**Hand-over after the visit: paper quadcopter kit, firefly theme**

The customer supplies schools and after-school clubs with build-it-yourself science kits. They want a small paper quadcopter that looks like a firefly, with head, feelers, wings and abdomen. Pupils build it, then fly it with the two-stick 2.4 GHz controller that the customer already sells. The controller is not our job. They expect to take 3,000 kits a year. It is a cheap product, and price will decide whether schools order a class set.

What they need:

- **Building:** pupils put it together by hand, with no tools, soldering or wet glue. Electronics may come ready made.
- **Storage:** the finished craft, propellers in any position, goes into a classroom tray with 210 x 200 mm of floor and 75 mm of height.
- **Mass:** no more than 80 g ready to fly. The clubs set this limit for flying near children.
- **Flying:** at least 5 minutes of hovering on a charge, with enough lift in hand to climb and steer. It carries no payload.
- **Battery:** pupils change it by hand between flights. It is charged off the craft from USB, and the charging lead can follow whatever plug we choose.
- **Repairs:** a worn motor or broken propeller must be replaceable by hand, without taking the whole craft apart.
- **Safety:** the propellers must stop on command and when the radio signal is lost.

It flies indoors in dry classrooms and sports halls, several times a day, from a floor or table. Expect it to hit walls and furniture, drop, and land upside down.

Shape of the pieces, materials, motors, processes and suppliers are all open.

# The design

## What the tray and the 80 g decide

The tray limits propeller size and spacing. The mass limit decides how thick the board can be. I design for about 77 g, which is 19 g of lift per rotor in a hover, and I want at least half as much again for climbing and steering.

The flight load on the frame is small: 34 g, or 0.33 N, per motor at full throttle. Knocks and pupils' hands load it harder.

| Choice | Taken | Alternative | Why it loses |
|---|---|---|---|
| Frame | strips on edge, 19 mm high | flat arms, 19 mm wide | 1 x 19³/12 = 572 mm⁴ against 19 x 1³/12 = 1.6 mm⁴; even a slotted strip with 9 mm left has 61 mm⁴ |
| Propeller | 65 mm | 75 mm | its 37.5 mm radius strikes the back of the head, 36.7 mm from the motor's axis |
| | | 55 mm | ideal power for the same lift rises by 65/55, or 18% |
| Motor | brushed, direct drive | brushless | four three-phase bridges instead of four single switches |
| Board | 1.0 mm | 1.5 mm | the card weighs an estimated 34 g; half as much again brings the craft to about 94 g |
| Cell | 600 mAh, 25 C | 400 mAh, 25 C | gives 10 A; the motors can draw 13.2 A |

## Four motors round a tall body

Four upright walls run fore and aft, 4.3 and 18 mm each side of the middle. They carry head, wings and abdomen, so at the front they stand well above the blades. A front motor inside the side strip, at x = 47.9 mm, would swing its blades in to 15.4 mm and hit the outer wall's face at 18.5 mm. The front motors therefore sit outside the side strips, at 57.1 mm.

At the rear the walls drop to 34 mm, and the outer ones pass about 3 mm under the blades. There the motors sit inside, and the rear strip is 18 mm shorter than the front one.

The wings sweep back over the gap between front and rear propellers, so they reach only about 7 mm into the front discs and 14 mm into the rear ones. Cells cut through them let some air pass.

Strip ends alone would not shield the blades. A hand still gets in between them, and with cross strips 9 mm shorter at each end the blades would pass them by 1.5 mm and touch a wall first. So a flat card guard on each side runs round the open sides of both propellers, level with the blade tips. It is 5 mm wide and starts 3 mm beyond them. Five posts on the strips carry it, and a knock goes endwise into a strip. Each post's tenon is 0.15 mm longer than its hole, which pinches it. A propeller passes up through the guard, so the guard stays on when a motor is changed.

## Holding a round motor in flat card

Two cross strips, a side strip and a short pocket plate form a square pocket round each can. The 8.5 mm can enters a gap of 8.2 x 8.35 mm, and the plates bow round it. It stops on a ledge folded in from the pocket plate. The fold line is upright, so the can bears on the card's edge and cannot simply bend the ledge down.

Upward, only friction holds the can. I estimate 1.5 N at worst against 0.33 N of thrust. But motor and propeller weigh 5.5 g, so an upside-down landing at more than 1.5/(0.0055 x 9.81) = 28 times gravity can slide them out. The pocket needs a stop above the can, which isn't in the model yet.

If one inner strip carried a motor's whole thrust, the moment at the outer wall would be 0.33 N x 39 mm = 13 N mm. Over the 9 mm left at the slot that is 13/(9²/6) = 1 MPa. The rear inner strip is only 4.5 mm high in the middle, and there it is 0.33 N x 30 mm/(4.5²/6) = 3 MPa. Flight does not size the strips.

## Torque, current and lift

All four axes are alike, and diagonal partners turn the same way so that their torques cancel.

- **Running:** the propeller needs 2 mN m at 25,000 rpm. The motor gives 0.93 mN m/A x 2.2 A = 2.0 mN m.
- **Speeding up:** 3.3 A gives 3.1 mN m. The propeller's press fit on the 1 mm shaft should hold about 5 mN m.
- **Bearings:** two bronze bushes inside the motor. A hub on the rotor passes the 0.33 N of thrust to the lower one.
- **Lift:** 4 x 34 = 136 g. Wings and abdomen may cost 15%, which leaves about 115 g, or 1.5 times the weight.
- **Supply:** 8.8 A at full throttle and 13.2 A at peak, against 0.6 Ah x 25 = 15 A from the cell.

## One slot for every crossing

Slots are 1.0 mm wide, nearly all with a 0.4 mm lead-in. In one plate of each gripping crossing, the slot narrows to 0.85 mm for its last 1.5 mm and pinches its mate by 0.15 mm. The other slot stays plain, which keeps the push within a thumb's reach: an estimated 20 to 40 N for a plate with four slots.

The board is green on both faces, so a left piece is the right one turned over. That leaves 19 shapes for 33 plates.

| Pieces | Material | Process | What it asks of the shape |
|---|---|---|---|
| Strips, walls, bulkheads, tie, bay plates, tray, head, eyes, antennae, abdomen, wings, guards | 1 mm card | laser | flat outlines, slots, enough card between cut-outs |
| Pocket plates | 1 mm card | laser, one fold | a narrow root at the fold |
| Flight board | FR4, 32 x 30 mm | bought to drawing, populated | sockets on one face |
| Tape pad, cell pad | foam | die-cut | plain rectangles |
| Motors, propellers, cell, plugs, band | bought | none | standard sizes |

At 3,000 kits, about 99,000 plates a year, a laser cuts the throats and the grass pattern without tooling. Cutting dies would need 19 tools and narrow punches for the slots.

## Board above, battery below

The flight board hangs on foam tape under a tray that both inner walls pinch, so the gyro has no play. Its sockets face down and are reached through the battery bay while the deck is out.

The bay is 35 mm wide and 8 mm high inside, for a cell of 34 x 40 x 6 mm. The cell slides in from behind and stops on the front bulkhead. A rubber band draws it home. A foam pad presses with 30 x 12 mm x 4 kPa = 1.4 N to stop rattling.

The outer walls reach the floor beside the bay and serve as skids.

## Wires that thread without tools

Each motor's twisted pair runs under the strips and through a 1.8 mm slit in the outer wall. The slit opens into the deck's slot, so the wires are laid in sideways and no plug has to pass. The 3.6 A plugs carry 3.3 A while a motor speeds up. The battery lead is gripped in a notch in the rear bulkhead, which takes the tug of unplugging.

## Building and mending

1. Push the inner walls onto the tray, and the propellers onto the motors with the caps backed. Fold the pocket plates' ledges and stick the foam pad under the rear deck half.
2. Set the walls on the inner front strip. Push the rear strips and rear bulkhead up, and slide in the top tie.
3. Press down the front strip, side strips and pocket plates, then the guards, with a finger under each post.
4. Stick in the board, push in the motors and plug them in.
5. Slide in deck and floor halves, then push up the front bulkhead, which locks the front halves.
6. Add head, eyes, antennae, abdomen and wings, and last the cell and band.

To change a motor, take out the cell and draw the deck and floor halves at that end, with the front bulkhead first if it is a front motor. The plug then pulls down and the can pushes up. A propeller is changed with its motor out, because it sits tighter on its shaft than the can does in its pocket.

## Check against the brief

| Target | Result | Verdict |
|---|---|---|
| 210 x 200 x 75 mm | 189 x 195 x 67 mm with guards, propellers turning; the width is 2 x (57.1 + 32.5 + 8) = 195 mm | met, with 5 mm to spare in width |
| 80 g | about 77 g, estimated: 75 g of pieces, 2 g of wires and parts on the board | to be weighed |
| 5 min hover | at worst 8.8 A x 77/115 = 5.9 A; 80% of the charge lasts 4.9 min, and only 4.7 min if the craft came out at 80 g. Expected 4.6 A and 6 min | just short at worst, until the craft is down to 75 g; to be tested |
| Lift to climb and steer | about 1.5 times the weight; the front pair about 1.4 times its share | short at the front until weight moves back; then to be tested |
| Built by hand | slots, presses, folds, plugs, tape and a rubber band | forces to be tested with pupils |
| Battery changed by hand, charged off the craft | band and one plug, no tool; a USB charging lead for the BT3.0 plug is still to be chosen | reach to the band's front end, under the front bulkhead, to be tested with pupils |
| Motor or propeller replaced by hand | frame stays together, but a propeller needs an estimated 30 N to press on | to be tested |
| Knocks, drops, upside-down landings | ledges stop the motors from being pushed down, only friction keeps them from sliding up; guards reach 8 mm past the blade tips | not met until the pockets have a stop above the can; then to be tested, also whether a bent guard touches the blades |
| Flies with the customer's controller | 2.4 GHz radio on the flight board | radio protocol to be asked of the customer, then pairing to be tested |
| Stops on command or lost signal | switches turn off | to be tested with the control software |
| Cheap | flat card, stock drives | not costed; the kit's cost must be worked out before release |

Weak spots that are still open:

- The guards shield the blades only sideways, and not all round: at the tail their ends leave a gap about 30 mm wide and 13.5 mm high between the walls' top and the abdomen, where a finger from behind reaches the rear blades. From above and below a finger or a face still reaches them and can be cut, so pupils must keep clear until the propellers have stopped. Whether that is enough for the clubs is a question to the customer; if not, the blades need covers above and below, and the gap at the tail must be closed.
- The mass leaves 3 g to the limit. At worst the hover falls 0.1 min short, and the front pair lifts 1.4 times its share where I want 1.5. At 80 g the whole lift is only 115/80 = 1.4 times the weight. Five minutes at worst allow 0.48 Ah x 60/5 = 5.76 A, or 115 x 5.76/8.8 = 75 g. So 2 g must come off, and weight must move back from the head until the centre of mass is within 1 mm of the rotors' middle; then the front pair has its 1.5.
- A jammed rotor may not blow its 3.5 A fuse. So the software stops all four motors when one stays at its 3.3 A limit for 0.3 s; if that fails, only the pilot's stop command or unplugging saves the motor. A cut-out that works without the software has to be chosen.
- There is no power switch. The customer has to say whether unplugging will do, or one must be added.
- The centre of mass lies an estimated 4 mm ahead of the rotors' middle, so the front pair carries 44.3/80.6 = 55% of the weight.
- Plug ratings and sizes need confirming from data sheets before ordering.

design.py (build123d, millimetres) builds the pieces and their assembly, and ends with product, the parts list, where each made piece names the folder of its shop programs. Its other words: bodies: what moves as one, the first standing still; joins: how the copies of a body hold; joints: a tree, each at 0 in the pose drawn; flexible: thin and springy; cables: drawn only; order: each copy with the way it comes from, and how far; show: about six seconds of the product at work; in_place: wound, tied or threaded where it sits; yearly: how many are made in a year; spec: the ratings, loads, sizes and flows of such a product; drives: what moves each axis; balances: it walks, flies, swims or balances. Part 1 of 2:

FILE: design.py
"""Paper firefly quadcopter: a slot-together card airframe on four coreless motors. The head points to -y, the craft's left is +x."""
import math

from build123d import *


# Card and its slots
T = 1.0  # board, green on both faces, so a left piece is the right one turned over
SLOT = T  # guides the board without drag
THROAT, THROAT_L, THROAT_RAMP = 0.85, 1.5, 0.5  # in one plate of each crossing the slot's end pinches the other by 0.15
LEAD_IN = 0.4  # chamfer at each slot's mouth
CORNER = 2.5

# Coreless motor 8520
MOTOR_D, MOTOR_L = 8.5, 20
SHAFT_D, SHAFT_OUT = 1.0, 5
NOSE_D, NOSE_H = 3, 0.5
VENTS, VENT_D, VENT_R, VENT_ANGLE = 4, 0.9, 2.8, 20
CAN_WALL = 0.45
TUBE_D, TUBE_L = 2.6, 14.5  # carries magnet and bushes
BUSH_D, BUSH_L, BUSH_PLAY = 2, 1.5, 0.04
MAGNET_D, MAGNET_L = 6.2, 13
WINDING_D, WINDING_WALL, WINDING_END = 7.3, 0.4, 16
COMMUTATOR_D, COMMUTATOR_L, DISC_H = 1.8, 2.6, 0.8
END_PLAY = 0.2  # of the rotor, between the cap's floor and the lower bush
CAP_D, CAP_RIM, CAP_FLOOR, CAP_H, CAP_ROOM, CAP_LEAD_IN = 8.2, 0.8, 1, 3.4, 6.4, 0.3
BRUSH_T, BRUSH_H, BRUSH_BEND, POST_D = 0.1, 0.8, 0.1, 0.6
POST = (2.4, COMMUTATOR_D / 2 + BRUSH_T / 2 - BRUSH_BEND)

# Frame: the front motors sit outside the side strips, the rear ones inside
POCKET_PINCH = 0.3  # on the can, between side strip and pocket plate, which bow round it: more than slots and board can stray
POCKET_GRIP = 0.15  # on the can, between the two cross strips
POCKET_X, POCKET_Y = MOTOR_D - POCKET_PINCH + T, MOTOR_D - POCKET_GRIP + T  # pitches of the plates round a motor
SIDE_X, CROSS_Y = 52.5, 45
INNER_Y = CROSS_Y - POCKET_Y
FRONT_POCKET_X, REAR_POCKET_X = SIDE_X + POCKET_X, SIDE_X - POCKET_X
MOTOR_Y = CROSS_Y - POCKET_Y / 2
FRONT_MOTOR_X, REAR_MOTOR_X = SIDE_X + POCKET_X / 2, SIDE_X - POCKET_X / 2
FRAME_LOW, FRAME_TOP = 13, 32
LAP = 22  # height at which crossing slots stop on each other
FRONT_LAP = 24
INNER_TOP = 30.5
BUMPER_LOW = 25
SHOULDER = 7.5  # full height runs on so far past the last crossing
GUARD_POST, GUARD_POST_W = 33.1, 4.6  # middle, past the last crossing, and width of the posts that carry the guards
BUMPER = GUARD_POST + GUARD_POST_W / 2  # past the last crossing
OVERHANG = 4.3  # of pocket plates and inner strips
LEDGE_TOP, LEDGE_H = FRAME_TOP - MOTOR_L, 2.5  # the pocket plate's tab, folded in under the motor's cap
LEDGE_ROOT, LEDGE_FOLD, LEDGE_R, LEDGE_REACH = 3.6, 0.6, 1, 2.2  # its root's two ends, inner radius, and reach from the plate's face
ARCH_X, ARCH_TOP = 20.8, 45.8
NOTCH_LOW, NOTCH_TOP = 17.5, 33  # where the inner walls pass the inner rear strip

# Body
INNER_X, OUTER_X = 4.3, 18
WALL_XS = (-OUTER_X, -INNER_X, INNER_X, OUTER_X)
BAY_Y, BAY_HALF = -4, 19.8  # middle and half length of the battery bay
BAY_FRONT, BAY_REAR = BAY_Y - BAY_HALF, BAY_Y + BAY_HALF
FRONT_BULKHEAD_Y, REAR_BULKHEAD_Y, BULKHEAD_TOP = BAY_FRONT - T / 2, BAY_REAR + T / 2, 29.5
DECK_Z, BAY_FLOOR_Z = FRAME_LOW - T / 2, 3.5
BAY_SLOT, BAY_NOTCH, BAY_NOTCH_X = 9.8, 2.3, 15
PLATE_HALF = 21.5  # half width of bulkheads, tie and bay plates
TIE_H, TIE_SLOT = 18.5, 8.5
TOP_TIE_Z, TOP_TIE_LAP = 35, 9
WIRE_SLIT_W, WIRE_SLIT_TOP = 1.8, 19.5
WIRE_SLIT_Y = BAY_SLOT + WIRE_SLIT_W / 2  # each side of the bay's middle
BODY_TOP, BODY_REAR = 41.5, 17
TAIL_TOP, TAIL_END = 34, 65
POST_FRONT, POST_REAR, POST_TOP, POST_LAP = -44.3, -25, 58.7, -34.5
PORT_D, PORT = 9, (-33.6, 36.7)
BOARD_ARCH_HALF = 16  # room for the flight board in the inner walls

# Head
HEAD_Z = 25
OUTER_RIB_LAP, INNER_RIB_LAP = -56, -58.3
ANTENNA_AT, ANTENNA_SPLAY, ANTENNA_SLOT = (13, -69.5), 9, 9.5  # mouth of its slot in the head plate
ANTENNA_ROOT, ANTENNA_BALL_R, ANTENNA_BALL = 18, 4.8, (-34, 12.8)
EYE_AT, EYE_ANGLE, EYE_SLOT = (22, -69.9), 35, 5.3  # end of its slot in the head plate
EYE_A, EYE_B = 7.2, 6.6

# Abdomen and wings
ABDOMEN_Z, ABDOMEN_FRONT, ABDOMEN_END = 48, -43.6, 80
ABDOMEN_IN, ABDOMEN_OUT = 1, 26
ABDOMEN_SLITS, ABDOMEN_SLIT_FRONT, ABDOMEN_SLIT_W = ((9.5, 31), (19.2, 43)), -7.5, 1.5
WING_RISE, WING_Z, WING_SLOT = 10, 55.8, 9

# Stock 65 mm propeller: radius, leading edge, trailing edge, blade angle, thickness
BLADE = [(1.5, 1.6, -1.6, 26, 1.2), (4, 2.5, -2.5, 26, 1.1), (8, 3.6, -3.7, 21, 1.0), (13, 4.4, -4.7, 15, 0.9), (18, 4.7, -5, 12, 0.8),
         (23, 4.4, -4.7, 10, 0.7), (27, 3.7, -3.9, 9, 0.6), (30, 2.8, -2.9, 8, 0.55), (31.8, 1.7, -1.7, 8, 0.45), (32.5, 0.6, -0.6, 8, 0.35)]
BLADE_LAND, BLADE_BLEND = 0.25, 0.3  # thickness of its edges, and radius at its root
HUB_D, HUB_FOOT_D, HUB_BAND, HUB_LOW, HUB_TOP, HUB_VENT_D = 4.8, 4.4, 1.5, -4.4, 3.9, 0.7
BORE_D, BORE_L, BORE_LEAD_IN = SHAFT_D - 0.02, 3.5, 0.3  # pressed on the 1 mm shaft until that meets the step to the vent
PROP_Z = FRAME_TOP + SHAFT_OUT - BORE_L - HUB_LOW

# Guards: level with the blade tips, one for both propellers of a side
GUARD_Z = PROP_Z
GUARD_IN = BLADE[-1][0] + 3  # radii about the motors' axes
GUARD_OUT = GUARD_IN + 5
GUARD_END = 145  # angle at which its ends stop short of the body
GUARD_HOLE, GUARD_TENON_OUT = 2, 0.8  # length of the holes for the posts' tenons, and how far these stand out

# Rotors: x, y, sense seen from above (1 is anticlockwise), blade angle at rest
ROTORS = {"front left": (FRONT_MOTOR_X, -MOTOR_Y, -1, 33), "front right": (-FRONT_MOTOR_X, -MOTOR_Y, 1, -37),
          "rear right": (-REAR_MOTOR_X, MOTOR_Y, -1, 64), "rear left": (REAR_MOTOR_X, MOTOR_Y, 1, -46)}

# Tray, flight board and motor plugs: the board hangs under the tray with its sockets facing down
TRAY_Z, TRAY_W, TRAY_LAP, TRAY_SHOULDER = 28, 30, 2.5, 1.1  # its ends lie TRAY_LAP deep in the inner walls
FOAM_W, FOAM_L, FOAM_T, FOAM_R = 28, 20, 1.5, 1
BOARD_W, BOARD_L, BOARD_T, BOARD_R = 32, 30, 1.0, 1.5
BOARD_BACK = TRAY_Z - T / 2 - FOAM_T
BOARD_FACE = BOARD_BACK - BOARD_T
PIN_PITCH, SOCKET_X, SOCKET_Y = 1.25, 11.5, 11.7  # Molex Micro-Lock Plus 505568 upright socket and 505565 plug
SOCKET_W, SOCKET_L, SOCKET_H = 5.5, 4.2, 5.6
PLUG_W, PLUG_L, PLUG_IN, PLUG_OUT = 4.3, 2.4, 4, 1.4
KEY_W, KEY_H, PLUG_GRIP = 1.6, 0.4, 0.06

# Cell, its plug and its band: the front bulkhead stops it, the band draws it home
CELL_W, CELL_L, CELL_T, CELL_R = 34, 40, 6, 1.5
CELL_Y, CELL_Z = BAY_FRONT + CELL_L / 2, BAY_FLOOR_Z + T / 2
SUPPLY_PITCH, SUPPLY_PAD_X, SUPPLY_PAD_Y = 3, 1.9, 12  # BT3.0 plug, and the board's pads for its lead
CELL_PLUG_W, CELL_PLUG_H, CELL_PLUG_L, CELL_PLUG_IN, CELL_PLUG_ROOT, CELL_PLUG_WALL = 8.2, 4.4, 5.5, 4, 2, 0.6
CELL_SOCKET_L, CELL_PIN_D, CELL_PIN_L, CONTACT_D = 4.5, 1.5, 5.1, 2.1
PAD_W, PAD_L, PAD_T = 30, 12, 3  # PU foam of 4 kPa, squeezed by a third: 1.4 N keep the cell from rattling and let it swell
BAND_D = 1.2  # stretched to twice its length, where each strand pulls with 1.6 N
BAND_X, BAND_Z = INNER_X + T / 2 + BAND_D / 2, BAY_FLOOR_Z - T / 2 - BAND_D / 2
HOOK, HOOK_SEAT_D, HOOK_R, HOOK_RISE = (19.8, 15.8), 1.6, 1.75, 1.2  # in the inner walls; the way in is narrower than the slack band
TOE_LOW, TOE_OUT = 0.3, 1.6  # under the front bulkhead; the band's other end is slipped over it

# Wires: 26 AWG to the motors, 20 AWG silicone from the cell
MOTOR_WIRE, TWIST = 0.8, 12
FRONT_LEAD_WAY, FRONT_LEAD_ANGLE = [(24.5, -14.6, 13.2), (34, -17.5, 8.6), (45, -29, 7.6)], 35
REAR_LEAD_WAY, REAR_LEAD_ANGLE = [(22, 9.4, 15.8), (24.2, 15.4, 15.6), (30.4, 24.4, 13.6), (36.4, 34, 9.4)], 5
LEAD_BEND, LEAD_SPLAY = 3.5, 13  # under the motor, where the pair parts and turns up
PLUG_BEND, LEAD_LOOSE = 3, 8  # under the plug; so far the pair is untwisted, and passes the deck's slot wire by wire
SUPPLY_WIRE, SUPPLY_BEND, SUPPLY_Z, SUPPLY_GRIP = 1.8, 5.5, 18.6, 0.1

# Grass cut through the strips: corners, and between them a point on each curved edge
SIDE_GRASS = [
    [(-26.2, 16), (-24.4, 16), [(-23.8, 18.3)], (-22.3, 20.4), [(-24.8, 18.6)]],
    [(-16, 16), (-13.2, 16), [(-14.6, 19.2)], (-20, 18.9), [(-17.5, 18)]],
    [(-12.2, 16), (-9.4, 16), [(-11.4, 23.6)], (-18.6, 24.2), [(-13.6, 21.4)]],
    [(-8.2, 20.8), [(-7.1, 25)], (-6.6, 29), [(-8.9, 25)]],
    [(-8.4, 16), (-6.5, 16), [(-6, 19.5)], (-4.7, 23), [(-7.2, 19.8)]],
    [(-0.2, 15.8), (2.4, 15.8), [(2.8, 18.6)], (4.2, 21.3), [(2, 19.5)], (0.9, 17.6), [(0.1, 19)], (-1.4, 19.9), [(-0.6, 18)]],
    [(10.2, 17), [(11.6, 19.3)], (14.4, 20), [(13.6, 18.2)], (13.3, 16.2), (12.2, 18)],
    [(14.3, 15.8), (15.4, 15.8), [(17.4, 19.8)], (18.9, 23.5), [(16.9, 27.6)], (12, 27), [(15.4, 26.4)], (16.6, 23), [(15.4, 19.5)]],
    [(16.6, 15.8), (21, 15.8), [(23, 23)], (28.8, 27.4), [(22.4, 24.8)], (19.4, 19.6), [(18.4, 17.4)]],
    [(22, 15.8), (24.2, 15.8), [(26.4, 18.9)], (30.2, 21), [(25, 19.6)]],
]
CROSS_GRASS = [
    [(28.7, 16.5), (31, 16.5), [(29.9, 20.3)], (27.4, 23.4), [(28.4, 20)]],
    [(30.2, 22.2), [(30.6, 26)], (28.3, 29.4), [(29, 26)]],
    [(32, 16.5), (34.6, 16.5), [(35.6, 22.4)], (40.3, 24.6), [(35, 25.3)], (31.3, 21.6), [(31.7, 19)]],
    [(42.1, 16.5), (44.3, 16.5), [(43.4, 19.7)], (41.3, 22.4), [(42, 19.5)]],
    [(45.3, 17.2), [(46.4, 19)], (46, 21.2), [(45.1, 19.2)]],
]
# The wing's cells, from the root outward
WING_CELLS = [
    [(9.2, 5, 2.4), (29.3, 13.8, 1), (29.3, 18.6, 1), (17.6, 18.6, 1)],
    [(19.8, 21.1, 1), (30.2, 21.1, 1), (30.2, 24.3, 1), (22.4, 24.3, 1)],
    [(31.5, 14.9, 1), (45, 22.2, 1), (45, 24.3, 1), (38.3, 24.3, 1), (31.5, 20.2, 1)],
    [(25.2, 27.9, 1), (39.5, 27.9, 1), (48, 39.6, 1), (36, 39.6, 1)],
    [(41.6, 28, 1), (53.6, 28, 1), (47, 35.2, 1)],
    [(47.6, 36.4, 1), (55.5, 28.4, 1.2), (59, 39.9, 1), (50.2, 39.9, 1)],
    [(41, 43.3, 0.8), (58.8, 43.8, 1), (73.4, 59.9, 1), [(56, 54)]],
    [(62.9, 39.4, 1.2), (66.2, 39.6, 1.2), [(71.4, 47.2)], (75.3, 56.8, 1), (64.7, 46.6, 2)],
]


def outline(*path):
    """A flat face. (x, y) is a corner, (x, y, r) a rounded corner, and a list holds the points of a curve between two corners."""
    corners = [(k, p) for k, p in enumerate(path) if isinstance(p, tuple)]
    with BuildSketch() as sketch:
        with BuildLine():
            for (k, a), (_, b) in zip(corners, corners[1:] + corners[:1]):
                between = path[(k + 1) % len(path)]
                if isinstance(between, tuple):
                    Line(a[:2], b[:2])
                elif len(between) == 1:
                    ThreePointArc(a[:2], between[0], b[:2])
                else:
                    Spline(a[:2], *between, b[:2])
        make_face()
        for _, p in corners:
            if len(p) == 3:
                fillet(sketch.vertices().sort_by_distance(p[:2])[0], p[2])
    return sketch.sketch


def slot(x, y, toward, length, grips=True):
    """A slot that stops at x, y and opens in the direction toward (degrees), with a lead-in at its mouth and, if it grips, a throat at its end."""
    end = [(0, THROAT / 2), (THROAT_L, THROAT / 2), (THROAT_L + THROAT_RAMP, SLOT / 2)] if grips else [(0, SLOT / 2)]
    side = [*end, (length - LEAD_IN, SLOT / 2), (length, SLOT / 2 + LEAD_IN), (length + 1, SLOT / 2 + LEAD_IN)]
    return Location((x, y), toward) * outline(*[(u, -v) for u, v in side], *side[::-1])


def polar(origin, distance, angle):
    return origin[0] + distance * math.cos(math.radians(angle)), origin[1] + distance * math.sin(math.radians(angle))


def card(profile):
    """A plate of one board's thickness, about its middle plane."""
    with BuildPart() as plate:
        extrude(profile, T / 2, both=True)
    return plate.part


def guard_post(at):
    """Stands on a frame strip's upper edge. The guard rests on its shoulders and pinches its tenon endwise."""
    side, half = GUARD_POST_W / 2, (GUARD_HOLE + SLOT - THROAT) / 2
    shoulder, tip = GUARD_Z - T / 2, GUARD_Z + T / 2 + GUARD_TENON_OUT
    return outline((at - side, FRAME_TOP), (at + side, FRAME_TOP), (at + side, shoulder), (at + half, shoulder), (at + half, tip, 0.5),
                   (at - half, tip, 0.5), (at - half, shoulder), (at - side, shoulder))


def half_strip(last):
    """One half of a frame strip, with its narrow bumper end beyond the last crossing and a guard's post on that."""
    with BuildSketch() as half:
        add(outline((0, FRAME_LOW), (last + SHOULDER, FRAME_LOW, 2), (last + SHOULDER, BUMPER_LOW), (last + BUMPER, BUMPER_LOW, CORNER),
                    (last + BUMPER, FRAME_TOP), (0, FRAME_TOP)))
        add(guard_post(last + GUARD_POST))
    return half.sketch


def make_front_strip():
    with BuildSketch() as profile:
        add(half_strip(FRONT_POCKET_X))
        for blade in CROSS_GRASS:
            add(outline(*blade), mode=Mode.SUBTRACT)
        for x in (SIDE_X, FRONT_POCKET_X):
            add(slot(x, LAP, 90, FRAME_TOP - LAP, grips=False), mode=Mode.SUBTRACT)
        for x in (INNER_X, OUTER_X):
            add(slot(x, FRONT_LAP, -90, FRONT_LAP - FRAME_LOW), mode=Mode.SUBTRACT)
        mirror(about=Plane.YZ)
        add(outline((ARCH_X, FRAME_TOP), (ARCH_X, 40.5, 7), [(0, ARCH_TOP)], (-ARCH_X, 40.5, 7), (-ARCH_X, FRAME_TOP)))  # back of the head
    return card(profile.sketch)


def make_rear_strip():
    with BuildSketch() as profile:
        add(half_strip(SIDE_X))
        with Locations((-6, 0)):  # the front strip's tuft again, most of it
            for blade in CROSS_GRASS[:4]:
                add(outline(*blade), mode=Mode.SUBTRACT)
        for x in (INNER_X, OUTER_X, REAR_POCKET_X, SIDE_X):
            add(slot(x, LAP, 90, FRAME_TOP - LAP, grips=x in WALL_XS), mode=Mode.SUBTRACT)
        mirror(about=Plane.YZ)
    return card(profile.sketch)


def make_inner_front_strip():
    end = FRONT_POCKET_X + OVERHANG
    with BuildSketch() as profile:
        add(outline((0, FRAME_LOW), (end, FRAME_LOW, CORNER), (end, INNER_TOP, CORNER), (0, INNER_TOP)))
        for x in (INNER_X, OUTER_X, SIDE_X, FRONT_POCKET_X):
            add(slot(x, LAP, 90, INNER_TOP - LAP, grips=x in WALL_XS), mode=Mode.SUBTRACT)
        mirror(about=Plane.YZ)
    return card(profile.sketch)


def make_inner_rear_strip():
    end, notch = SIDE_X + OVERHANG, INNER_X + T / 2
    with BuildSketch() as profile:
        add(outline((0, FRAME_LOW), (end, FRAME_LOW, CORNER), (end, INNER_TOP, CORNER), (OUTER_X + 1, INNER_TOP), (notch, NOTCH_TOP, 0.5),
                    (notch, NOTCH_LOW), (0, NOTCH_LOW)))
        for x in (OUTER_X, REAR_POCKET_X, SIDE_X):
            add(slot(x, LAP, 90, INNER_TOP - LAP, grips=x in WALL_XS), mode=Mode.SUBTRACT)
        mirror(about=Plane.YZ)
    return card(profile.sketch)


def make_side_strip():
    with BuildSketch() as profile:
        add(half_strip(CROSS_Y))
        for y in (INNER_Y, CROSS_Y):
            add(slot(y, LAP, -90, LAP - FRAME_LOW), mode=Mode.SUBTRACT)
        mirror(about=Plane.YZ)
        add(guard_post(0))
        for blade in SIDE_GRASS:
            add(outline(*blade), mode=Mode.SUBTRACT)
    return card(profile.sketch)


def pocket_profile():
    """The pocket plate as far as it stays flat, with the root of its ledge."""
    with BuildSketch() as profile:
        with Locations((0, (FRAME_LOW + FRAME_TOP) / 2)):
            RectangleRounded(POCKET_Y + 2 * OVERHANG, FRAME_TOP - FRAME_LOW, CORNER)
        for y in (-POCKET_Y / 2, POCKET_Y / 2):
            add(slot(y, LAP, -90, LAP - FRAME_LOW), mode=Mode.SUBTRACT)
        add(outline((LEDGE_FOLD, FRAME_LOW), (LEDGE_FOLD, LEDGE_TOP - LEDGE_H), (LEDGE_ROOT, LEDGE_TOP - LEDGE_H, 1), (LEDGE_ROOT, FRAME_LOW)))
    return profile.sketch


def make_pocket_plate():
    """Closes a motor's pocket. The ledge is folded about an upright line, so it bears the motor on its edge."""
    outer, centre, tip = LEDGE_R + T, T / 2 + LEDGE_R, T / 2 + LEDGE_REACH
    with BuildPart() as plate:
        add(card(pocket_profile()))
        with BuildSketch(Plane.XZ.offset(-LEDGE_TOP)):  # ledge
            with BuildLine():
                RadiusArc((LEDGE_FOLD, -T / 2), (LEDGE_FOLD - outer, centre), outer)
                Polyline((LEDGE_FOLD - outer, centre), (LEDGE_FOLD - outer, tip), (LEDGE_FOLD - LEDGE_R, tip), (LEDGE_FOLD - LEDGE_R, centre))
                RadiusArc((LEDGE_FOLD - LEDGE_R, centre), (LEDGE_FOLD, T / 2), -LEDGE_R)
                Line((LEDGE_FOLD, T / 2), (LEDGE_FOLD, -T / 2))
            make_face()
        extrude(amount=LEDGE_H, dir=(0, -1, 0))
    return plate.part


def make_guard():
    """Runs round the open sides of the left propellers; its two bows meet over the side strip."""
    front, rear = (FRONT_MOTOR_X, -MOTOR_Y), (REAR_MOTOR_X, MOTOR_Y)
    with BuildSketch() as profile:
        add(outline((*polar(front, GUARD_OUT, -GUARD_END), 2), [polar(front, GUARD_OUT, -30)], polar(front, GUARD_OUT, 78),
                    polar(rear, GUARD_OUT, -64), [polar(rear, GUARD_OUT, 40)], (*polar(rear, GUARD_OUT, GUARD_END), 2),
                    (*polar(rear, GUARD_IN, GUARD_END), 2), [polar(rear, GUARD_IN, 30)], (*polar(rear, GUARD_IN, -93), 1),
                    (*polar(front, GUARD_IN, 108), 1), [polar(front, GUARD_IN, -20)], (*polar(front, GUARD_IN, -GUARD_END), 2)))
        with Locations((FRONT_POCKET_X + GUARD_POST, -CROSS_Y), (SIDE_X + GUARD_POST, CROSS_Y)):  # front and rear strip
            Rectangle(GUARD_HOLE, SLOT, mode=Mode.SUBTRACT)
        with Locations((SIDE_X, -CROSS_Y - GUARD_POST), (SIDE_X, 0), (SIDE_X, CROSS_Y + GUARD_POST)):  # side strip
            Rectangle(SLOT, GUARD_HOLE, mode=Mode.SUBTRACT)
    return card(profile.sketch)


def wall(rib, windows, rib_lap, inner_rear_lap):
    """What the four walls share, in y and z: body, wing post and tail, with a rib of the head in front. The plates that cross them do the gripping."""
    rise = math.tan(math.radians(WING_RISE))
    neck = rib[0][1]
    with BuildSketch() as profile:
        add(outline((CROSS_Y + 2, FRAME_LOW), [(59, 21)], (TAIL_END, TAIL_TOP, 1), (BODY_REAR, TAIL_TOP), (BODY_REAR, BODY_TOP, 1), (POST_REAR, BODY_TOP),
                    (POST_REAR, POST_TOP + (POST_REAR - POST_FRONT) * rise, 1), (POST_FRONT, POST_TOP, 1.5), (POST_FRONT, neck - 1), *rib))
        for window in windows:
            add(outline(*window), mode=Mode.SUBTRACT)
        add(outline((48.5, 16.8, 0.8), [(57, 23)], (61.8, 31.5, 0.8), (48.5, 31.5, 1)), mode=Mode.SUBTRACT)  # tail window
        with Locations(PORT):
            Circle(PORT_D / 2, mode=Mode.SUBTRACT)
        with Locations((-CROSS_Y, FRONT_LAP)):  # front strip
            Rectangle(SLOT, neck - FRONT_LAP + 1, align=(Align.CENTER, Align.MIN), mode=Mode.SUBTRACT)
        for y in (-INNER_Y, FRONT_BULKHEAD_Y, REAR_BULKHEAD_Y, CROSS_Y):
            add(slot(y, LAP, -90, LAP - FRAME_LOW, grips=False), mode=Mode.SUBTRACT)
        add(slot(INNER_Y, inner_rear_lap, -90, inner_rear_lap - FRAME_LOW, grips=False), mode=Mode.SUBTRACT)
        add(slot(rib_lap, HEAD_Z, 180, rib_lap - rib[-3][0], grips=False), mode=Mode.SUBTRACT)  # head plate
        add(slot(TOP_TIE_LAP, TOP_TIE_Z, 0, BODY_REAR - TOP_TIE_LAP, grips=False), mode=Mode.SUBTRACT)
        add(slot(POST_LAP, ABDOMEN_Z, 0, POST_REAR - POST_LAP, grips=False), mode=Mode.SUBTRACT)
        add(slot(POST_LAP, WING_Z, WING_RISE, (POST_REAR - POST_LAP) / math.cos(math.radians(WING_RISE)), grips=False), mode=Mode.SUBTRACT)
    return profile.sketch


def make_outer_wall():
    rib = [(-CROSS_Y, 33), [(-50, 37), (-56, 38.5), (-63, 35.8), (-67.2, 30.5)], (-68.4, HEAD_Z), [(-65, 16.6)], (-55, FRAME_LOW)]
    windows = [[(-63, 29.2, 0.8), (-51.6, 29.2, 1.5), [(-50.3, 32)], (-52.6, 34.9, 2), [(-58.4, 34)]],
               [(-62.6, 21.4, 0.8), [(-57.5, 17.8)], (-49, 16.8, 1.5), (-49, 21.4, 1.5)]]
    with BuildSketch() as profile:
        add(wall(rib, windows, OUTER_RIB_LAP, LAP))
        add(outline((BAY_FRONT, 0, 1.5), (BAY_REAR, 0, 1.5), (BAY_REAR, FRAME_LOW + 1), (BAY_FRONT, FRAME_LOW + 1)))  # cheek of the bay, and skid
        for way, toward in ((-1, 180), (1, 0)):
            for z in (BAY_FLOOR_Z, DECK_Z):
                add(slot(BAY_Y + way * BAY_SLOT, z, toward, BAY_HALF - BAY_SLOT, grips=False), mode=Mode.SUBTRACT)
            with Locations((BAY_Y + way * WIRE_SLIT_Y, DECK_Z)):  # a motor's wires are laid in through the deck's slot
                Rectangle(WIRE_SLIT_W, WIRE_SLIT_TOP - DECK_Z, align=(Align.CENTER, Align.MIN), mode=Mode.SUBTRACT)
    return card(profile.sketch)


def make_inner_wall():
    rib = [(-CROSS_Y, 36.5), [(-50.5, 40.8), (-57.5, 42.6), (-65, 39.6), (-70.2, 32.5)], (-71.6, HEAD_Z), [(-67.6, 16.6)], (-57, FRAME_LOW)]
    windows = [[(-67.6, 29.2, 1), (-51.6, 29.2, 1.5), [(-49.7, 33.6)], (-52.8, 38.3, 2.5), [(-62.4, 36.8)]],
               [(-66, 21.4, 0.8), [(-60, 17.6)], (-50, 16.8, 1.5), (-50, 21.4, 1.5)]]
    with BuildSketch() as profile:
        add(wall(rib, windows, INNER_RIB_LAP, NOTCH_LOW))
        with Locations((BAY_Y, FRAME_LOW)):  # arch round the flight board
            Rectangle(2 * BOARD_ARCH_HALF, 2 * (TRAY_Z + T / 2 - FRAME_LOW), mode=Mode.SUBTRACT)
        for way, toward in ((-1, 0), (1, 180)):  # these pinch the tray's ends
            add(slot(BAY_Y + way * (BOARD_ARCH_HALF + TRAY_LAP), TRAY_Z, toward, TRAY_LAP), mode=Mode.SUBTRACT)
        add(band_hook(), mode=Mode.SUBTRACT)
    return card(profile.sketch)


def band_hook():
    """A way up from the wall's lower edge, over a post and down to the seat of the cell's band."""
    y, z = HOOK
    crest = z + HOOK_RISE
    with BuildSketch() as hook:
        with Locations((y + HOOK_R, crest)):
            Circle(HOOK_R + SLOT / 2)
            Circle(HOOK_R - SLOT / 2, mode=Mode.SUBTRACT)
            Rectangle(4 * HOOK_R, 2 * HOOK_R, align=(Align.CENTER, Align.MAX), mode=Mode.SUBTRACT)
        add(slot(y + 2 * HOOK_R, crest, -90, crest - FRAME_LOW, grips=False))
        with Locations(HOOK):
            Rectangle(SLOT, HOOK_RISE, align=(Align.CENTER, Align.MIN))
            Circle(HOOK_SEAT_D / 2)
    return hook.sketch


def make_tie_plate():
    """Spaces the four walls at their top. Its slots stop at y = 0."""
    back = TIE_SLOT - TIE_H
    with BuildSketch() as profile:
        add(outline((-PLATE_HALF, back, 2), (PLATE_HALF, back, 2), (PLATE_HALF, TIE_SLOT, 0.5), (-PLATE_HALF, TIE_SLOT, 0.5)))
        for x in WALL_XS:
            add(slot(x, 0, 90, TIE_SLOT), mode=Mode.SUBTRACT)
    return card(profile.sketch)


def bulkhead():
    """What both bulkheads share, in x and z: they are pushed up into the four walls."""
    with BuildSketch() as profile:
        with Locations((0, (FRAME_LOW + BULKHEAD_TOP) / 2)):
            RectangleRounded(2 * PLATE_HALF, BULKHEAD_TOP - FRAME_LOW, 2)
        for x in WALL_XS:
            add(slot(x, LAP, 90, BULKHEAD_TOP - LAP), mode=Mode.SUBTRACT)
    return profile.sketch


def make_front_bulkhead():
    """Its apron closes the bay: it stops the cell, locks the front halves of deck and floor, and is the grip to draw it by."""
    side, low = OUTER_X + T / 2, BAY_FLOOR_Z - T / 2
    neck, toe = BAND_X - BAND_D / 2, BAND_Z - BAND_D / 2
    with BuildSketch() as profile:
        add(outline((0, FRAME_LOW), (0, TOE_LOW), (neck + TOE_OUT, TOE_LOW, 0.6), (neck + TOE_OUT, toe, 0.6), (neck, toe), (neck, low),
                    (side, low, 0.5), (side, FRAME_LOW)))  # apron and toe
        mirror(about=Plane.YZ)
        add(bulkhead())
    return card(profile.sketch)


def make_rear_bulkhead():
    """It ends above the deck, whose rear half slides out under it."""
    half, top = SUPPLY_WIRE - SUPPLY_GRIP / 2, SUPPLY_Z + SUPPLY_WIRE / 2
    side = [(half + LEAD_IN, FRAME_LOW), (half, FRAME_LOW + LEAD_IN), (half, top, SUPPLY_WIRE / 2)]
    with BuildSketch() as profile:
        add(bulkhead())
        add(outline(*side, *[(-x, *rest) for x, *rest in side[::-1]]), mode=Mode.SUBTRACT)  # grips the supply lead, pressed in from below
    return card(profile.sketch)


def make_bay_plate():
    """Half of the deck or of the bay's floor; two meet at y = 0."""
    notch = BAY_HALF - BAY_NOTCH
    with BuildSketch() as profile:
        add(outline((0, 0), (PLATE_HALF, 0, 0.5), (PLATE_HALF, BAY_HALF, 2), (BAY_NOTCH_X + 1, BAY_HALF, 2), (BAY_NOTCH_X - 1, notch, 2), (0, notch)))
        add(slot(OUTER_X, BAY_SLOT, -90, BAY_SLOT), mode=Mode.SUBTRACT)
        mirror(about=Plane.YZ)
    return card(profile.sketch)


def make_board_tray():
    """Carries the flight board. An inner wall is pushed over each side as far as the shoulders; the round corners lead into its slots."""
    length = 2 * (BOARD_ARCH_HALF + TRAY_LAP)
    with BuildSketch() as profile:
        RectangleRounded(TRAY_W, length, 2 * TRAY_LAP)
        RectangleRounded(2 * INNER_X - T, length + 2 * TRAY_SHOULDER, 0.3)
    return card(profile.sketch)


def make_head_plate():
    back = -CROSS_Y - T / 2
    eye_mouth = polar(EYE_AT, -EYE_SLOT, EYE_ANGLE)
    tab_tip = polar(eye_mouth, 4, EYE_ANGLE - 90)
    antenna_stop = polar(ANTENNA_AT, ANTENNA_SLOT, 90 + ANTENNA_SPLAY)
    with BuildSketch() as profile:
        add(outline((0, back), (29.6, back, 3), [(29.4, -53.5)], (27, -60, 2), (27.2, -71.4, 2), (*tab_tip, 0.6), polar(eye_mouth, -1.8, EYE_ANGLE - 90),
                    (15.6, ANTENNA_AT[1]), (ANTENNA_AT[0], ANTENNA_AT[1]), (ANTENNA_AT[0] - 0.5, -71.2), [(6, -72.6)], (0, -73)))
        for x, lap in ((OUTER_X, OUTER_RIB_LAP), (INNER_X, INNER_RIB_LAP)):
            add(slot(x, lap, 90, back - lap), mode=Mode.SUBTRACT)
        add(slot(*antenna_stop, ANTENNA_SPLAY - 90, ANTENNA_SLOT + 1, grips=False), mode=Mode.SUBTRACT)
        add(slot(*EYE_AT, EYE_ANGLE + 180, EYE_SLOT, grips=False), mode=Mode.SUBTRACT)
        mirror(about=Plane.YZ)
    return card(profile.sketch)


def make_eye():
    """Eyeball and brow; the slot stops at the origin."""
    with BuildSketch() as profile:
        Ellipse(EYE_A, EYE_B)
        add(outline((-4.4, 5.2), [(-7.6, 4.9), (-9, 6.8), (-7.2, 9.8), (-2.5, 10.1), (3.5, 8.9), (7.5, 6.4)], (10, 3.6), [(8.6, 3.6)], (7.4, 3.9), (4.6, 5.6), (0, 4)))
        add(slot(0, 0, 0, EYE_A), mode=Mode.SUBTRACT)
    return card(profile.sketch)


def make_antenna():
    """The origin lies at the mouth of the head plate's slot."""
    with BuildSketch() as profile:
        add(outline((-0.5, -7, 2.5), (ANTENNA_ROOT, -7, 2), (ANTENNA_ROOT, 7.3, 2), (-0.5, 7.3, 2), (-0.5, 2, 1), (-2.5, 1.9), [(-10, 1.2), (-19.5, 2.4), (-26.4, 5.6)], (-31.5, 11.4),
                    (-34.6, 9), [(-29, 2), (-20.5, -2.1), (-10, -3.5)], (-2.5, -3.1), (-0.5, -3.1, 0.8)))
        with Locations(ANTENNA_BALL):
            Circle(ANTENNA_BALL_R)
        add(slot(ANTENNA_SLOT, 0, 0, ANTENNA_ROOT - ANTENNA_SLOT), mode=Mode.SUBTRACT)
    return card(profile.sketch)


def make_abdomen_half():
    with BuildSketch() as profile:
        add(outline((ABDOMEN_IN, ABDOMEN_FRONT, 2), (ABDOMEN_OUT, ABDOMEN_FRONT, CORNER), (ABDOMEN_OUT, 36), [(25.4, 47), (23.4, 57), (19.6, 66), (13.6, 74), (7, 79)],
                    (ABDOMEN_IN + CORNER, ABDOMEN_END), [(1.7, 79.3)], (ABDOMEN_IN, ABDOMEN_END - CORNER)))
        add(outline((7.3, 35.2, 2.5), (14, 35.2, 2.5), (14, 46.6, 4), (20.3, 47.4, 2), [(16.8, 62.5)], (7.3, 73.4, 1.5)), mode=Mode.SUBTRACT)
        for x, end in ABDOMEN_SLITS:
            with Locations((x, (ABDOMEN_SLIT_FRONT + end) / 2)):
                RectangleRounded(ABDOMEN_SLIT_W, end - ABDOMEN_SLIT_FRONT, 0.5, mode=Mode.SUBTRACT)
        for x in (INNER_X, OUTER_X):
            add(slot(x, POST_LAP, -90, POST_LAP - ABDOMEN_FRONT), mode=Mode.SUBTRACT)
    return card(profile.sketch)


def make_wing():
    """Its slots stop at y = 0."""
    root_in, root_out = ABDOMEN_IN, OUTER_X + 3.8
    with BuildSketch() as profile:
        add(outline((root_in, -WING_SLOT, 2), (root_out, -WING_SLOT, 2), (root_out, 4.3),
                    [(34, 10.4), (47, 17.9), (60, 28.6), (70, 39.2), (77, 50), (80, 58.8), (78.4, 62.6), (73.5, 63.7), (62, 61), (50, 55.6), (38, 46.8), (25, 34.3), (13.5, 20.4)],
                    (4, 7.2), (root_in, 3, 5)))
        for cell in WING_CELLS:
            add(outline(*cell), mode=Mode.SUBTRACT)
        for x in (INNER_X, OUTER_X):
            add(slot(x, 0, -90, WING_SLOT), mode=Mode.SUBTRACT)
    return card(profile.sketch)


def blade_section(radius, lead, trail, angle, thick):
    """A flat-bottomed aerofoil across the blade, with its leading edge toward +y and raised."""
    plane, slope, land = Plane.YZ.offset(radius), math.tan(math.radians(angle)), BLADE_LAND / 2
    middle = (lead + trail) / 2
    return plane * outline((trail, trail * slope - land), (lead, lead * slope - land), (lead, lead * slope + land),
                           [(middle, middle * slope + thick - land)], (trail, trail * slope + land))


def make_propeller_ccw():
    dome = HUB_TOP - HUB_BAND
    with BuildPart() as propeller:
        with BuildSketch(Plane.XZ):
            with BuildLine():
                Polyline((0, HUB_TOP), (0, HUB_LOW + BORE_L), (BORE_D / 2, HUB_LOW + BORE_L), (BORE_D / 2, HUB_LOW + BORE_LEAD_IN), (BORE_D / 2 + BORE_LEAD_IN, HUB_LOW),
                         (HUB_FOOT_D / 2, HUB_LOW), (HUB_D / 2, -HUB_BAND), (HUB_D / 2, HUB_BAND))
                RadiusArc((HUB_D / 2, HUB_BAND), (0, HUB_TOP), -dome)
            make_face()
        revolve(axis=Axis.Z)
        blade = loft([blade_section(*row) for row in BLADE], mode=Mode.PRIVATE)
        with PolarLocations(0, 2):
            add(blade)
        fillet([edge for edge in propeller.edges().filter_by(GeomType.BSPLINE) if math.hypot((edge @ 0.5).X, (edge @ 0.5).Y) < HUB_D / 2 + 0.01], BLADE_BLEND)
        Hole(HUB_VENT_D / 2)
    return propeller.part


def make_propeller_cw():
    with BuildPart() as propeller:
        mirror(make_propeller_ccw(), about=Plane.XZ)
    return propeller.part


def sleeve(outer, inner, top, length):
    """A tube about z that hangs from top."""
    with BuildPart() as tube:
        with BuildSketch(Plane.XY.offset(top)):
            Circle(outer / 2)
            if inner:
                Circle(inner / 2, mode=Mode.SUBTRACT)
        extrude(amount=-length)
    return tube.part


def make_motor_can():
    """Drawn steel shell with its bearing tube; the front face lies on z = 0."""
    with BuildPart() as can:
        add(sleeve(MOTOR_D, 0, 0, MOTOR_L - CAP_RIM))
        fillet(can.edges().group_by(Axis.Z)[-1], 0.5)
        chamfer(can.edges().group_by(Axis.Z)[0], 0.6, (MOTOR_D - CAP_D) / 2)  # drawn in onto the cap
        add(sleeve(MOTOR_D - 2 * CAN_WALL, TUBE_D, -CAN_WALL, MOTOR_L), mode=Mode.SUBTRACT)
        add(sleeve(TUBE_D, 0, -TUBE_L, MOTOR_L), mode=Mode.SUBTRACT)
        add(sleeve(NOSE_D, 0, NOSE_H, NOSE_H))
        Hole(BUSH_D / 2)
        with PolarLocations(VENT_R, VENTS, VENT_ANGLE):
            Hole(VENT_D / 2)
    return can.part


def make_motor_magnet():
    return sleeve(MAGNET_D, TUBE_D, MAGNET_L - TUBE_L, MAGNET_L)


def make_motor_bush():
    return sleeve(BUSH_D, SHAFT_D + BUSH_PLAY, 0, BUSH_L)


def make_motor_cap():
    """Closes the can, carries the brushes and stops the shaft's end."""
    with BuildPart() as cap:
        add(sleeve(CAP_D, 0, CAP_RIM - MOTOR_L, CAP_RIM))
        chamfer(cap.edges().group_by(Axis.Z)[0], CAP_LEAD_IN)
        add(sleeve(MOTOR_D - 2 * CAN_WALL, 0, CAP_H - MOTOR_L, CAP_H - CAP_RIM))
        add(sleeve(CAP_ROOM, 0, CAP_H - MOTOR_L, CAP_H - CAP_FLOOR), mode=Mode.SUBTRACT)
        with Locations(POST, (-POST[0], -POST[1])):
            Cylinder(POST_D / 2, 3 * MOTOR_L, mode=Mode.SUBTRACT)
    return cap.part


def make_motor_brush():  # a leaf on a post that passes the cap and takes the lead
    top = -WINDING_END - 1.2
    with BuildPart() as brush:
        with Locations(POST):
            add(sleeve(POST_D, 0, top, MOTOR_L + top))
        with Locations((POST[0], POST[1], top)):
            Box(POST[0] + 1, BRUSH_T, BRUSH_H, align=(Align.MAX, Align.CENTER, Align.MAX))
    return brush.part


def make_motor_shaft():
    with BuildPart() as shaft:
        add(sleeve(SHAFT_D, 0, SHAFT_OUT, SHAFT_OUT + MOTOR_L - CAP_FLOOR))
        chamfer(shaft.edges().filter_by(GeomType.CIRCLE), 0.1)
    return shaft.part


def make_motor_winding():  # self-supporting copper cup
    top = MAGNET_L - TUBE_L
    return sleeve(WINDING_D, WINDING_D - 2 * WINDING_WALL, top, WINDING_END + top)


def make_motor_commutator():  # its disc joins the winding to the shaft, and its hub bears the propeller's thrust on the oiled lower bush
    hub_top = -TUBE_L - END_PLAY
    with BuildPart() as commutator:
        add(sleeve(WINDING_D - 2 * WINDING_WALL, SHAFT_D, DISC_H - WINDING_END, DISC_H))
        add(sleeve(COMMUTATOR_D, SHAFT_D, hub_top, hub_top + WINDING_END + COMMUTATOR_L))
    return commutator.part


def make_foam_pad():
    with BuildPart() as pad:
        with BuildSketch():
            RectangleRounded(FOAM_W, FOAM_L, FOAM_R)
        extrude(amount=FOAM_T)
    return pad.part


def make_cell_pad():  # at its free thickness
    with BuildPart() as pad:
        with BuildSketch():
            RectangleRounded(PAD_W, PAD_L, FOAM_R)
        extrude(amount=PAD_T)
    return pad.part


def make_flight_board():
    with BuildPart() as board:
        with BuildSketch():
            RectangleRounded(BOARD_W, BOARD_L, BOARD_R)
        extrude(amount=BOARD_T)
    return board.part


def plug_nose(width):
    """Section of the motor's plug at the socket's mouth, with the rib that keys it."""
    with BuildSketch(Plane.XY.offset(SOCKET_H)) as nose:
        Rectangle(width, PLUG_L)
        with Locations((0, (PLUG_L + KEY_H) / 2)):
            Rectangle(KEY_W, KEY_H)
    return nose.sketch


def make_motor_socket():  # Molex Micro-Lock Plus 505568-0271, standing on z = 0 with its pins along x
    with BuildPart() as socket:
        Box(SOCKET_W, SOCKET_L, SOCKET_H, align=(Align.CENTER, Align.CENTER, Align.MIN))
        extrude(plug_nose(PLUG_W - PLUG_GRIP), PLUG_IN, dir=(0, 0, -1), mode=Mode.SUBTRACT)
    return socket.part


def make_motor_plug():  # Molex Micro-Lock Plus 505565-0201
    with BuildPart() as plug:
        extrude(plug_nose(PLUG_W), PLUG_IN, dir=(0, 0, -1))
        chamfer(plug.faces().sort_by(Axis.Z)[0].edges().filter_by(Axis.Y).group_by(SortBy.LENGTH)[-1], 0.3)
        with Locations((0, 0, SOCKET_H)):
            Box(SOCKET_W, PLUG_L + 2 * KEY_H, PLUG_OUT, align=(Align.CENTER, Align.CENTER, Align.MIN))
    return plug.part


def supply_section(inset):
    """Section of the BT3.0 plug at the cell's end: two bevelled corners key it."""
    w, h, bevel = CELL_PLUG_W / 2 - inset, CELL_PLUG_H / 2 - inset, 1 - inset / 2
    return Plane.XZ.offset(-CELL_L / 2) * Pos(0, CELL_T / 2) * outline((-w, -h), (w, -h), (w, h - bevel), (w - bevel, h), (bevel - w, h), (-w, h - bevel))


def make_cell():  # pouch cell 603440
    with BuildPart() as cell:
        Box(CELL_W, CELL_L, CELL_T, align=(Align.CENTER, Align.CENTER, Align.MIN))
        fillet(cell.edges(), CELL_R)
        extrude(supply_section(0), CELL_PLUG_ROOT, dir=(0, -1, 0), mode=Mode.SUBTRACT)  # the plug's root is taped in on the protection board
    return cell.part


def poles(diameter, start):
    """Both poles of the BT3.0 plug in section, start behind the cell's end."""
    with BuildSketch(Plane.XZ.offset(-CELL_L / 2 - start)) as section:
        with Locations((0, CELL_T / 2)), GridLocations(SUPPLY_PITCH, 0, 2, 1):
            Circle(diameter / 2)
    return section.sketch


def make_cell_plug():
    with BuildPart() as plug:
        extrude(Pos(0, -CELL_PLUG_ROOT) * supply_section(0), CELL_PLUG_ROOT + CELL_PLUG_L, dir=(0, 1, 0))
        extrude(Pos(0, CELL_PLUG_L) * supply_section(CELL_PLUG_WALL), CELL_PLUG_IN, dir=(0, -1, 0), mode=Mode.SUBTRACT)
        extrude(poles(CELL_PIN_D, -CELL_PLUG_ROOT), CELL_PLUG_ROOT + CELL_PLUG_L, dir=(0, 1, 0), mode=Mode.SUBTRACT)
    return plug.part


def make_cell_pin():  # one on each of the cell's tabs
    with BuildPart() as pin:
        add(sleeve(CELL_PIN_D, 0, CELL_PIN_L, CELL_PIN_L + CELL_PLUG_ROOT))
        chamfer(pin.edges().group_by(Axis.Z)[-1], 0.3)
    return pin.part


def make_supply_socket():  # on the board's lead
    with BuildPart() as socket:
        extrude(Pos(0, CELL_PLUG_L) * supply_section(0), CELL_SOCKET_L, dir=(0, 1, 0))
        extrude(Pos(0, CELL_PLUG_L) * supply_section(CELL_PLUG_WALL - PLUG_GRIP / 2), CELL_PLUG_IN, dir=(0, -1, 0))
        extrude(poles(CONTACT_D, 0), CELL_PLUG_L + CELL_SOCKET_L, dir=(0, 1, 0), mode=Mode.SUBTRACT)
    return socket.part


def make_supply_contact():  # takes a pin at one end and the lead at the other
    with BuildPart() as contact:
        add(sleeve(CONTACT_D, 0, CELL_PLUG_L + CELL_SOCKET_L, CELL_PLUG_IN + CELL_SOCKET_L))
        add(sleeve(CELL_PIN_D, 0, CELL_PLUG_L, CELL_PLUG_L), mode=Mode.SUBTRACT)
    return contact.part


def make_cell_band():
    """From the inner walls' hooks round the cell's rear end and under the floor to the front bulkhead's toe."""
    heel, edge = CELL_Y + CELL_L / 2 + BAND_D / 4, BAY_REAR - BAY_NOTCH + BAND_D / 2
    strand = [(HOOK[0], HOOK[1] - (HOOK_SEAT_D - BAND_D) / 2), (heel, CELL_Z + BAND_D / 3), (edge, BAND_Z), (BAY_FRONT - T - BAND_D / 2, BAND_Z)]
    with BuildPart() as band:
        with BuildLine() as way:
            FilletPolyline(*[(BAND_X, *p) for p in strand], *[(-BAND_X, *p) for p in strand[::-1]], radius=0.7, close=True)
        with BuildSketch(Plane(way.wire() @ 0, z_dir=way.wire() % 0)):
            Circle(BAND_D / 2)
        sweep(path=way.wire())
    return band.part


def across(y):
    """Places a plate that is drawn in x and z."""
    return Location((0, y, 0), (90, 0, 0))


def along(x, y=0):
    """Places a plate that is drawn in y and z."""
    return Location((x, y, 0), (90, 90, 0))


def upright(side, at, heading):
    """Places a plate of the head on the left (1) or right (-1), with its x along heading."""
    x, y = polar((0, 0), 1, heading)
    return Location(Plane((side * at[0], at[1], HEAD_Z), x_dir=(side * x, y, 0), z_dir=(y, -side * x, 0)))


def turned_over(side):
    return Rotation(0, 0 if side > 0 else 180, 0)


def pocket_place(x, y):
    """The pocket plate of the motor at x, y, with its ledge toward the motor."""
    at = math.copysign(FRONT_POCKET_X if y < 0 else REAR_POCKET_X, x)
    return along(at, y) * turned_over(x - at)


def socket_place(x, y):
    """The board's socket for the motor at x, y; it hangs beside that motor's slit in the outer wall."""
    return Location((math.copysign(SOCKET_X, x), BAY_Y + math.copysign(SOCKET_Y, y), BOARD_FACE)) * turned_over(-1) * Rotation(0, 0, 0 if y > 0 else 180)


def lead_heading(x, y):
    """Direction in which a motor's pair comes in under it."""
    along_x, along_y = polar((0, 0), 1, FRONT_LEAD_ANGLE if y < 0 else REAR_LEAD_ANGLE)
    return math.degrees(math.atan2(math.copysign(along_y, y), math.copysign(along_x, x)))


def cable(diameter, colour, points, ways):
    return {"d": diameter, "finish": f"{colour} plastic", "through": [["frame", list(p), list(w)] for p, w in zip(points, ways)]}


def motor_leads(x, y, sense):
    """A motor's twisted pair: down from its plug, out through the slit, in a slack bow under the strips and up to the posts in its cap."""
    side, up = math.copysign(1, x), Vector(0, 0, 1)
    plug, cap = socket_place(x, y).position - up * (SOCKET_H + PLUG_OUT), Vector(x, y, LEDGE_TOP)
    slit = Vector(side * OUTER_X, BAY_Y + math.copysign(WIRE_SLIT_Y, y), plug.Z - PLUG_BEND)
    outward, heading = (slit - plug + up * PLUG_BEND).normalized(), Vector(*polar((0, 0), 1, lead_heading(x, y)))
    knee, foot = plug + (outward - up) * PLUG_BEND, cap - (heading + up) * LEAD_BEND
    points = [slit, *[(side * u, v, w) for u, v, w in (FRONT_LEAD_WAY if y < 0 else REAR_LEAD_WAY)], foot]
    middle = Wire([TangentArc(plug, knee, tangent=-up).edge(), Line(knee, slit).edge(),
                   Spline(points, tangents=[outward, heading], tangent_scalars=(1, 1)).edge(), TangentArc(foot, cap, tangent=heading).edge()])
    steps = round(middle.length / 1.2)
    centres, tangents = [middle @ (k / steps) for k in range(steps + 1)], [middle % (k / steps) for k in range(steps + 1)]
    normals = [Vector(math.copysign(1, y), 0, 0)]  # toward pole 1 of the socket, which takes the red or white wire
    for tangent in tangents[1:]:
        normals.append((normals[-1] - tangent * normals[-1].dot(tangent)).normalized())
    twisted = middle.length - LEAD_SPLAY
    twist = 360 * round((twisted - LEAD_LOOSE) / TWIST) + lead_heading(x, y) + 90 - math.degrees(math.atan2(normals[-1].Y, normals[-1].X))
    ease = lambda s: (1 - math.cos(math.pi * min(max(s, 0), 1))) / 2
    offsets = []
    for k, (normal, tangent) in enumerate(zip(normals, tangents)):
        run, close = middle.length * k / steps, MOTOR_WIRE / 2 + 0.02
        spread = close + (PIN_PITCH / 2 - close) * ease(1 - run / 3) + (math.hypot(*POST) - close) * ease((run - twisted) / LEAD_SPLAY)
        turn = math.radians(twist * min(max(run - LEAD_LOOSE, 0) / (twisted - LEAD_LOOSE), 1))
        offsets.append((normal * math.cos(turn) + tangent.cross(normal) * math.sin(turn)) * spread)
    wires = [[c + o * wire for c, o in zip(centres, offsets)] for wire in (1, -1)]
    return [cable(MOTOR_WIRE, colour, wire, [tangents[0], *[(b - a).normalized() for a, b in zip(wire, wire[2:])], up])
            for wire, colour in zip(wires, ("red", "blue") if sense < 0 else ("white", "black"))]


def supply_lead(side, colour):
    """Down from the board's pad, through the rear bulkhead's notch, over the band and round to the cell's plug."""
    close, apart = side * SUPPLY_WIRE / 2, side * SUPPLY_PITCH / 2
    pad, end = BAY_Y + SUPPLY_PAD_Y, CELL_Y + CELL_L / 2 + CELL_PLUG_L + CELL_SOCKET_L
    level, back = CELL_Z + CELL_T / 2, end + SUPPLY_BEND + 0.5
    way = FilletPolyline((side * SUPPLY_PAD_X, pad, BOARD_FACE), (close, pad, SUPPLY_Z), (close, back, SUPPLY_Z), (apart, back, level), (apart, end, level), radius=SUPPLY_BEND)
    steps = round(way.length / 2.5)
    return cable(SUPPLY_WIRE, colour, [way @ (k / steps) for k in range(steps + 1)], [way % (k / steps) for k in range(steps + 1)])

if __name__ == "__main__":
    sides = (1, -1)
    motors = [Location((x, y, FRAME_TOP)) for x, y, _, _ in ROTORS.values()]
    caps = [Location((x, y, FRAME_TOP), (0, 0, lead_heading(x, y) + 90 - math.degrees(math.atan2(POST[1], POST[0])))) for x, y, _, _ in ROTORS.values()]
    hubs = {sense: [Location((x, y, PROP_Z), (0, 0, angle)) for x, y, s, angle in ROTORS.values() if s == sense] for sense in sides}
    sockets = [socket_place(x, y) for x, y, _, _ in ROTORS.values()]
    bay = Location((0, CELL_Y, CELL_Z))
    cell_poles = [bay * Location((side * SUPPLY_PITCH / 2, CELL_L / 2, CELL_T / 2), (-90, 0, 0)) for side in sides]
    outer_wall, inner_wall, side_strip, pocket_plate = make_outer_wall(), make_inner_wall(), make_side_strip(), make_pocket_plate()
    bay_plate, eye, antenna, abdomen_half, wing = make_bay_plate(), make_eye(), make_antenna(), make_abdomen_half(), make_wing()
    propeller_cw, propeller_ccw, can, magnet, bush = make_propeller_cw(), make_propeller_ccw(), make_motor_can(), make_motor_magnet(), make_motor_bush()
    brush, shaft, winding, commutator = make_motor_brush(), make_motor_shaft(), make_motor_winding(), make_motor_commutator()
    cap, socket, plug, guard = make_motor_cap(), make_motor_socket(), make_motor_plug(), make_guard()
    assembly = Compound(children=[
        across(-CROSS_Y) * make_front_strip(),  # Front strip-1
        across(-INNER_Y) * make_inner_front_strip(),  # Inner front strip-1
        across(INNER_Y) * make_inner_rear_strip(),  # Inner rear strip-1
        across(CROSS_Y) * make_rear_strip(),  # Rear strip-1
        *[along(side * SIDE_X) * side_strip for side in sides],  # Side strip
        *[pocket_place(x, y) * pocket_plate for x, y, _, _ in ROTORS.values()],  # Pocket plate
        *[Location((0, 0, GUARD_Z)) * turned_over(side) * guard for side in sides],  # Guard
        *[along(side * OUTER_X) * outer_wall for side in sides],  # Outer wall
        *[along(side * INNER_X) * inner_wall for side in sides],  # Inner wall
        across(FRONT_BULKHEAD_Y) * make_front_bulkhead(),  # Front bulkhead-1
        across(REAR_BULKHEAD_Y) * make_rear_bulkhead(),  # Rear bulkhead-1
        Location((0, TOP_TIE_LAP, TOP_TIE_Z), (0, 0, 180)) * make_tie_plate(),  # Tie plate-1
        *[Location((0, BAY_Y, z), (0, 0, turn)) * bay_plate for z in (DECK_Z, BAY_FLOOR_Z) for turn in (180, 0)],  # Bay plate
        Location((0, 0, HEAD_Z)) * make_head_plate(),  # Head plate-1
        *[upright(side, EYE_AT, EYE_ANGLE) * eye for side in sides],  # Eye
        *[upright(side, ANTENNA_AT, 90 + ANTENNA_SPLAY) * antenna for side in sides],  # Antenna
        *[Location((0, 0, ABDOMEN_Z)) * turned_over(side) * abdomen_half for side in sides],  # Abdomen half
        *[Location((0, POST_LAP, WING_Z), (WING_RISE, 0, 0)) * turned_over(side) * wing for side in sides],  # Wing
        *[hub * propeller_cw for hub in hubs[-1]],  # Propeller CW
        *[hub * propeller_ccw for hub in hubs[1]],  # Propeller CCW
        *[motor * can for motor in motors],  # Motor can
        *[motor * magnet for motor in motors],  # Motor magnet
        *[motor * Location((0, 0, z)) * bush for motor in motors for z in (NOSE_H, BUSH_L - TUBE_L)],  # Motor bush
        *[place * cap for place in caps[0::2]],  # Motor cap CW
        *[place * cap for place in caps[1::2]],  # Motor cap CCW
        *[place * Rotation(0, 0, turn) * brush for place in caps for turn in (0, 180)],  # Motor brush
        *[motor * shaft for motor in motors],  # Motor shaft
        *[motor * winding for motor in motors],  # Motor winding
        *[motor * commutator for motor in motors],  # Motor commutator
        Location((0, BAY_Y, TRAY_Z)) * make_board_tray(),  # Board tray-1
        Location((0, BAY_Y, BOARD_BACK)) * make_foam_pad(),  # Foam pad-1
        Location((0, BAY_Y, BOARD_BACK)) * turned_over(-1) * make_flight_board(),  # Flight board-1
        *[place * socket for place in sockets],  # Motor socket
        *[place * plug for place in sockets],  # Motor plug
        bay * make_cell(),  # Cell-1
        bay * make_cell_plug(),  # Cell plug-1
        *[pole * make_cell_pin() for pole in cell_poles],  # Cell pin
        bay * make_supply_socket(),  # Supply socket-1
        *[pole * make_supply_contact() for pole in cell_poles],  # Supply contact
        Location((0, BAY_Y + PAD_L / 2, DECK_Z - T / 2 - PAD_T)) * make_cell_pad(),  # Cell pad-1
        make_cell_band(),  # Cell band-1
    ])

GREEN = "#84d84c card"  # the board is bought coloured
CARDS = ["Front strip", "Inner front strip", "Inner rear strip", "Rear strip", "Side strip", "Pocket plate", "Outer wall", "Inner wall",
         "Front bulkhead", "Rear bulkhead", "Tie plate", "Bay plate", "Board tray", "Head plate", "Eye", "Antenna", "Abdomen half", "Wing", "Guard"]
MOTOR = "brushed coreless drone motor 8520, vented can, shaft 1, 3.7 V, 2.2 A, 38000 rpm, 26 AWG leads"
CELL = "lithium polymer pouch cell 603440, 3.7 V, 600 mAh, 25 C, with 15 A protection board and BT3.0 plug"
SUPPLY_LEAD = "connector BT3.0, 2 poles, 15 A continuous, on a 20 AWG silicone lead"
PROPELLER = "two-blade propeller 65 mm for 8520 motors, bore 0.98 for a 1 mm shaft"
PROPELLERS = ["Propeller CW-1", "Propeller CCW-1", "Propeller CW-2", "Propeller CCW-2"]
CAPS = ["Motor cap CW-1", "Motor cap CCW-1", "Motor cap CW-2", "Motor cap CCW-2"]
OUTER_WALLS, INNER_WALLS = ["Outer wall-1", "Outer wall-2"], ["Inner wall-1", "Inner wall-2"]
WALLS = OUTER_WALLS + INNER_WALLS
FRONT_STRIPS, REAR_STRIPS = ["Front strip-1", "Inner front strip-1"], ["Rear strip-1", "Inner rear strip-1"]


def copies(piece, *numbers):
    return [f"{piece}-{n}" for n in numbers]


def pressed(some, others):
    return [[a, b, "press"] for a in some for b in others]


def rotor_parts(n):
    return [f"Motor {part}-{n}" for part in ("shaft", "winding", "commutator")]


def motor_parts(n):
    return [f"Motor can-{n}", f"Motor magnet-{n}", CAPS[n - 1], *copies("Motor bush", 2 * n - 1, 2 * n), *copies("Motor brush", 2 * n - 1, 2 * n), *rotor_parts(n)]


def spin(front_left, front_right, rear_right, rear_left):
    """Turns of each rotor, in its own sense."""
    return {name: 360 * turns for name, turns in zip(ROTORS, (front_left, front_right, rear_right, rear_left))}


def step(copy, way, travel):
    return {"put": copy if isinstance(copy, list) else [copy], "from": [*way], "travel": travel}
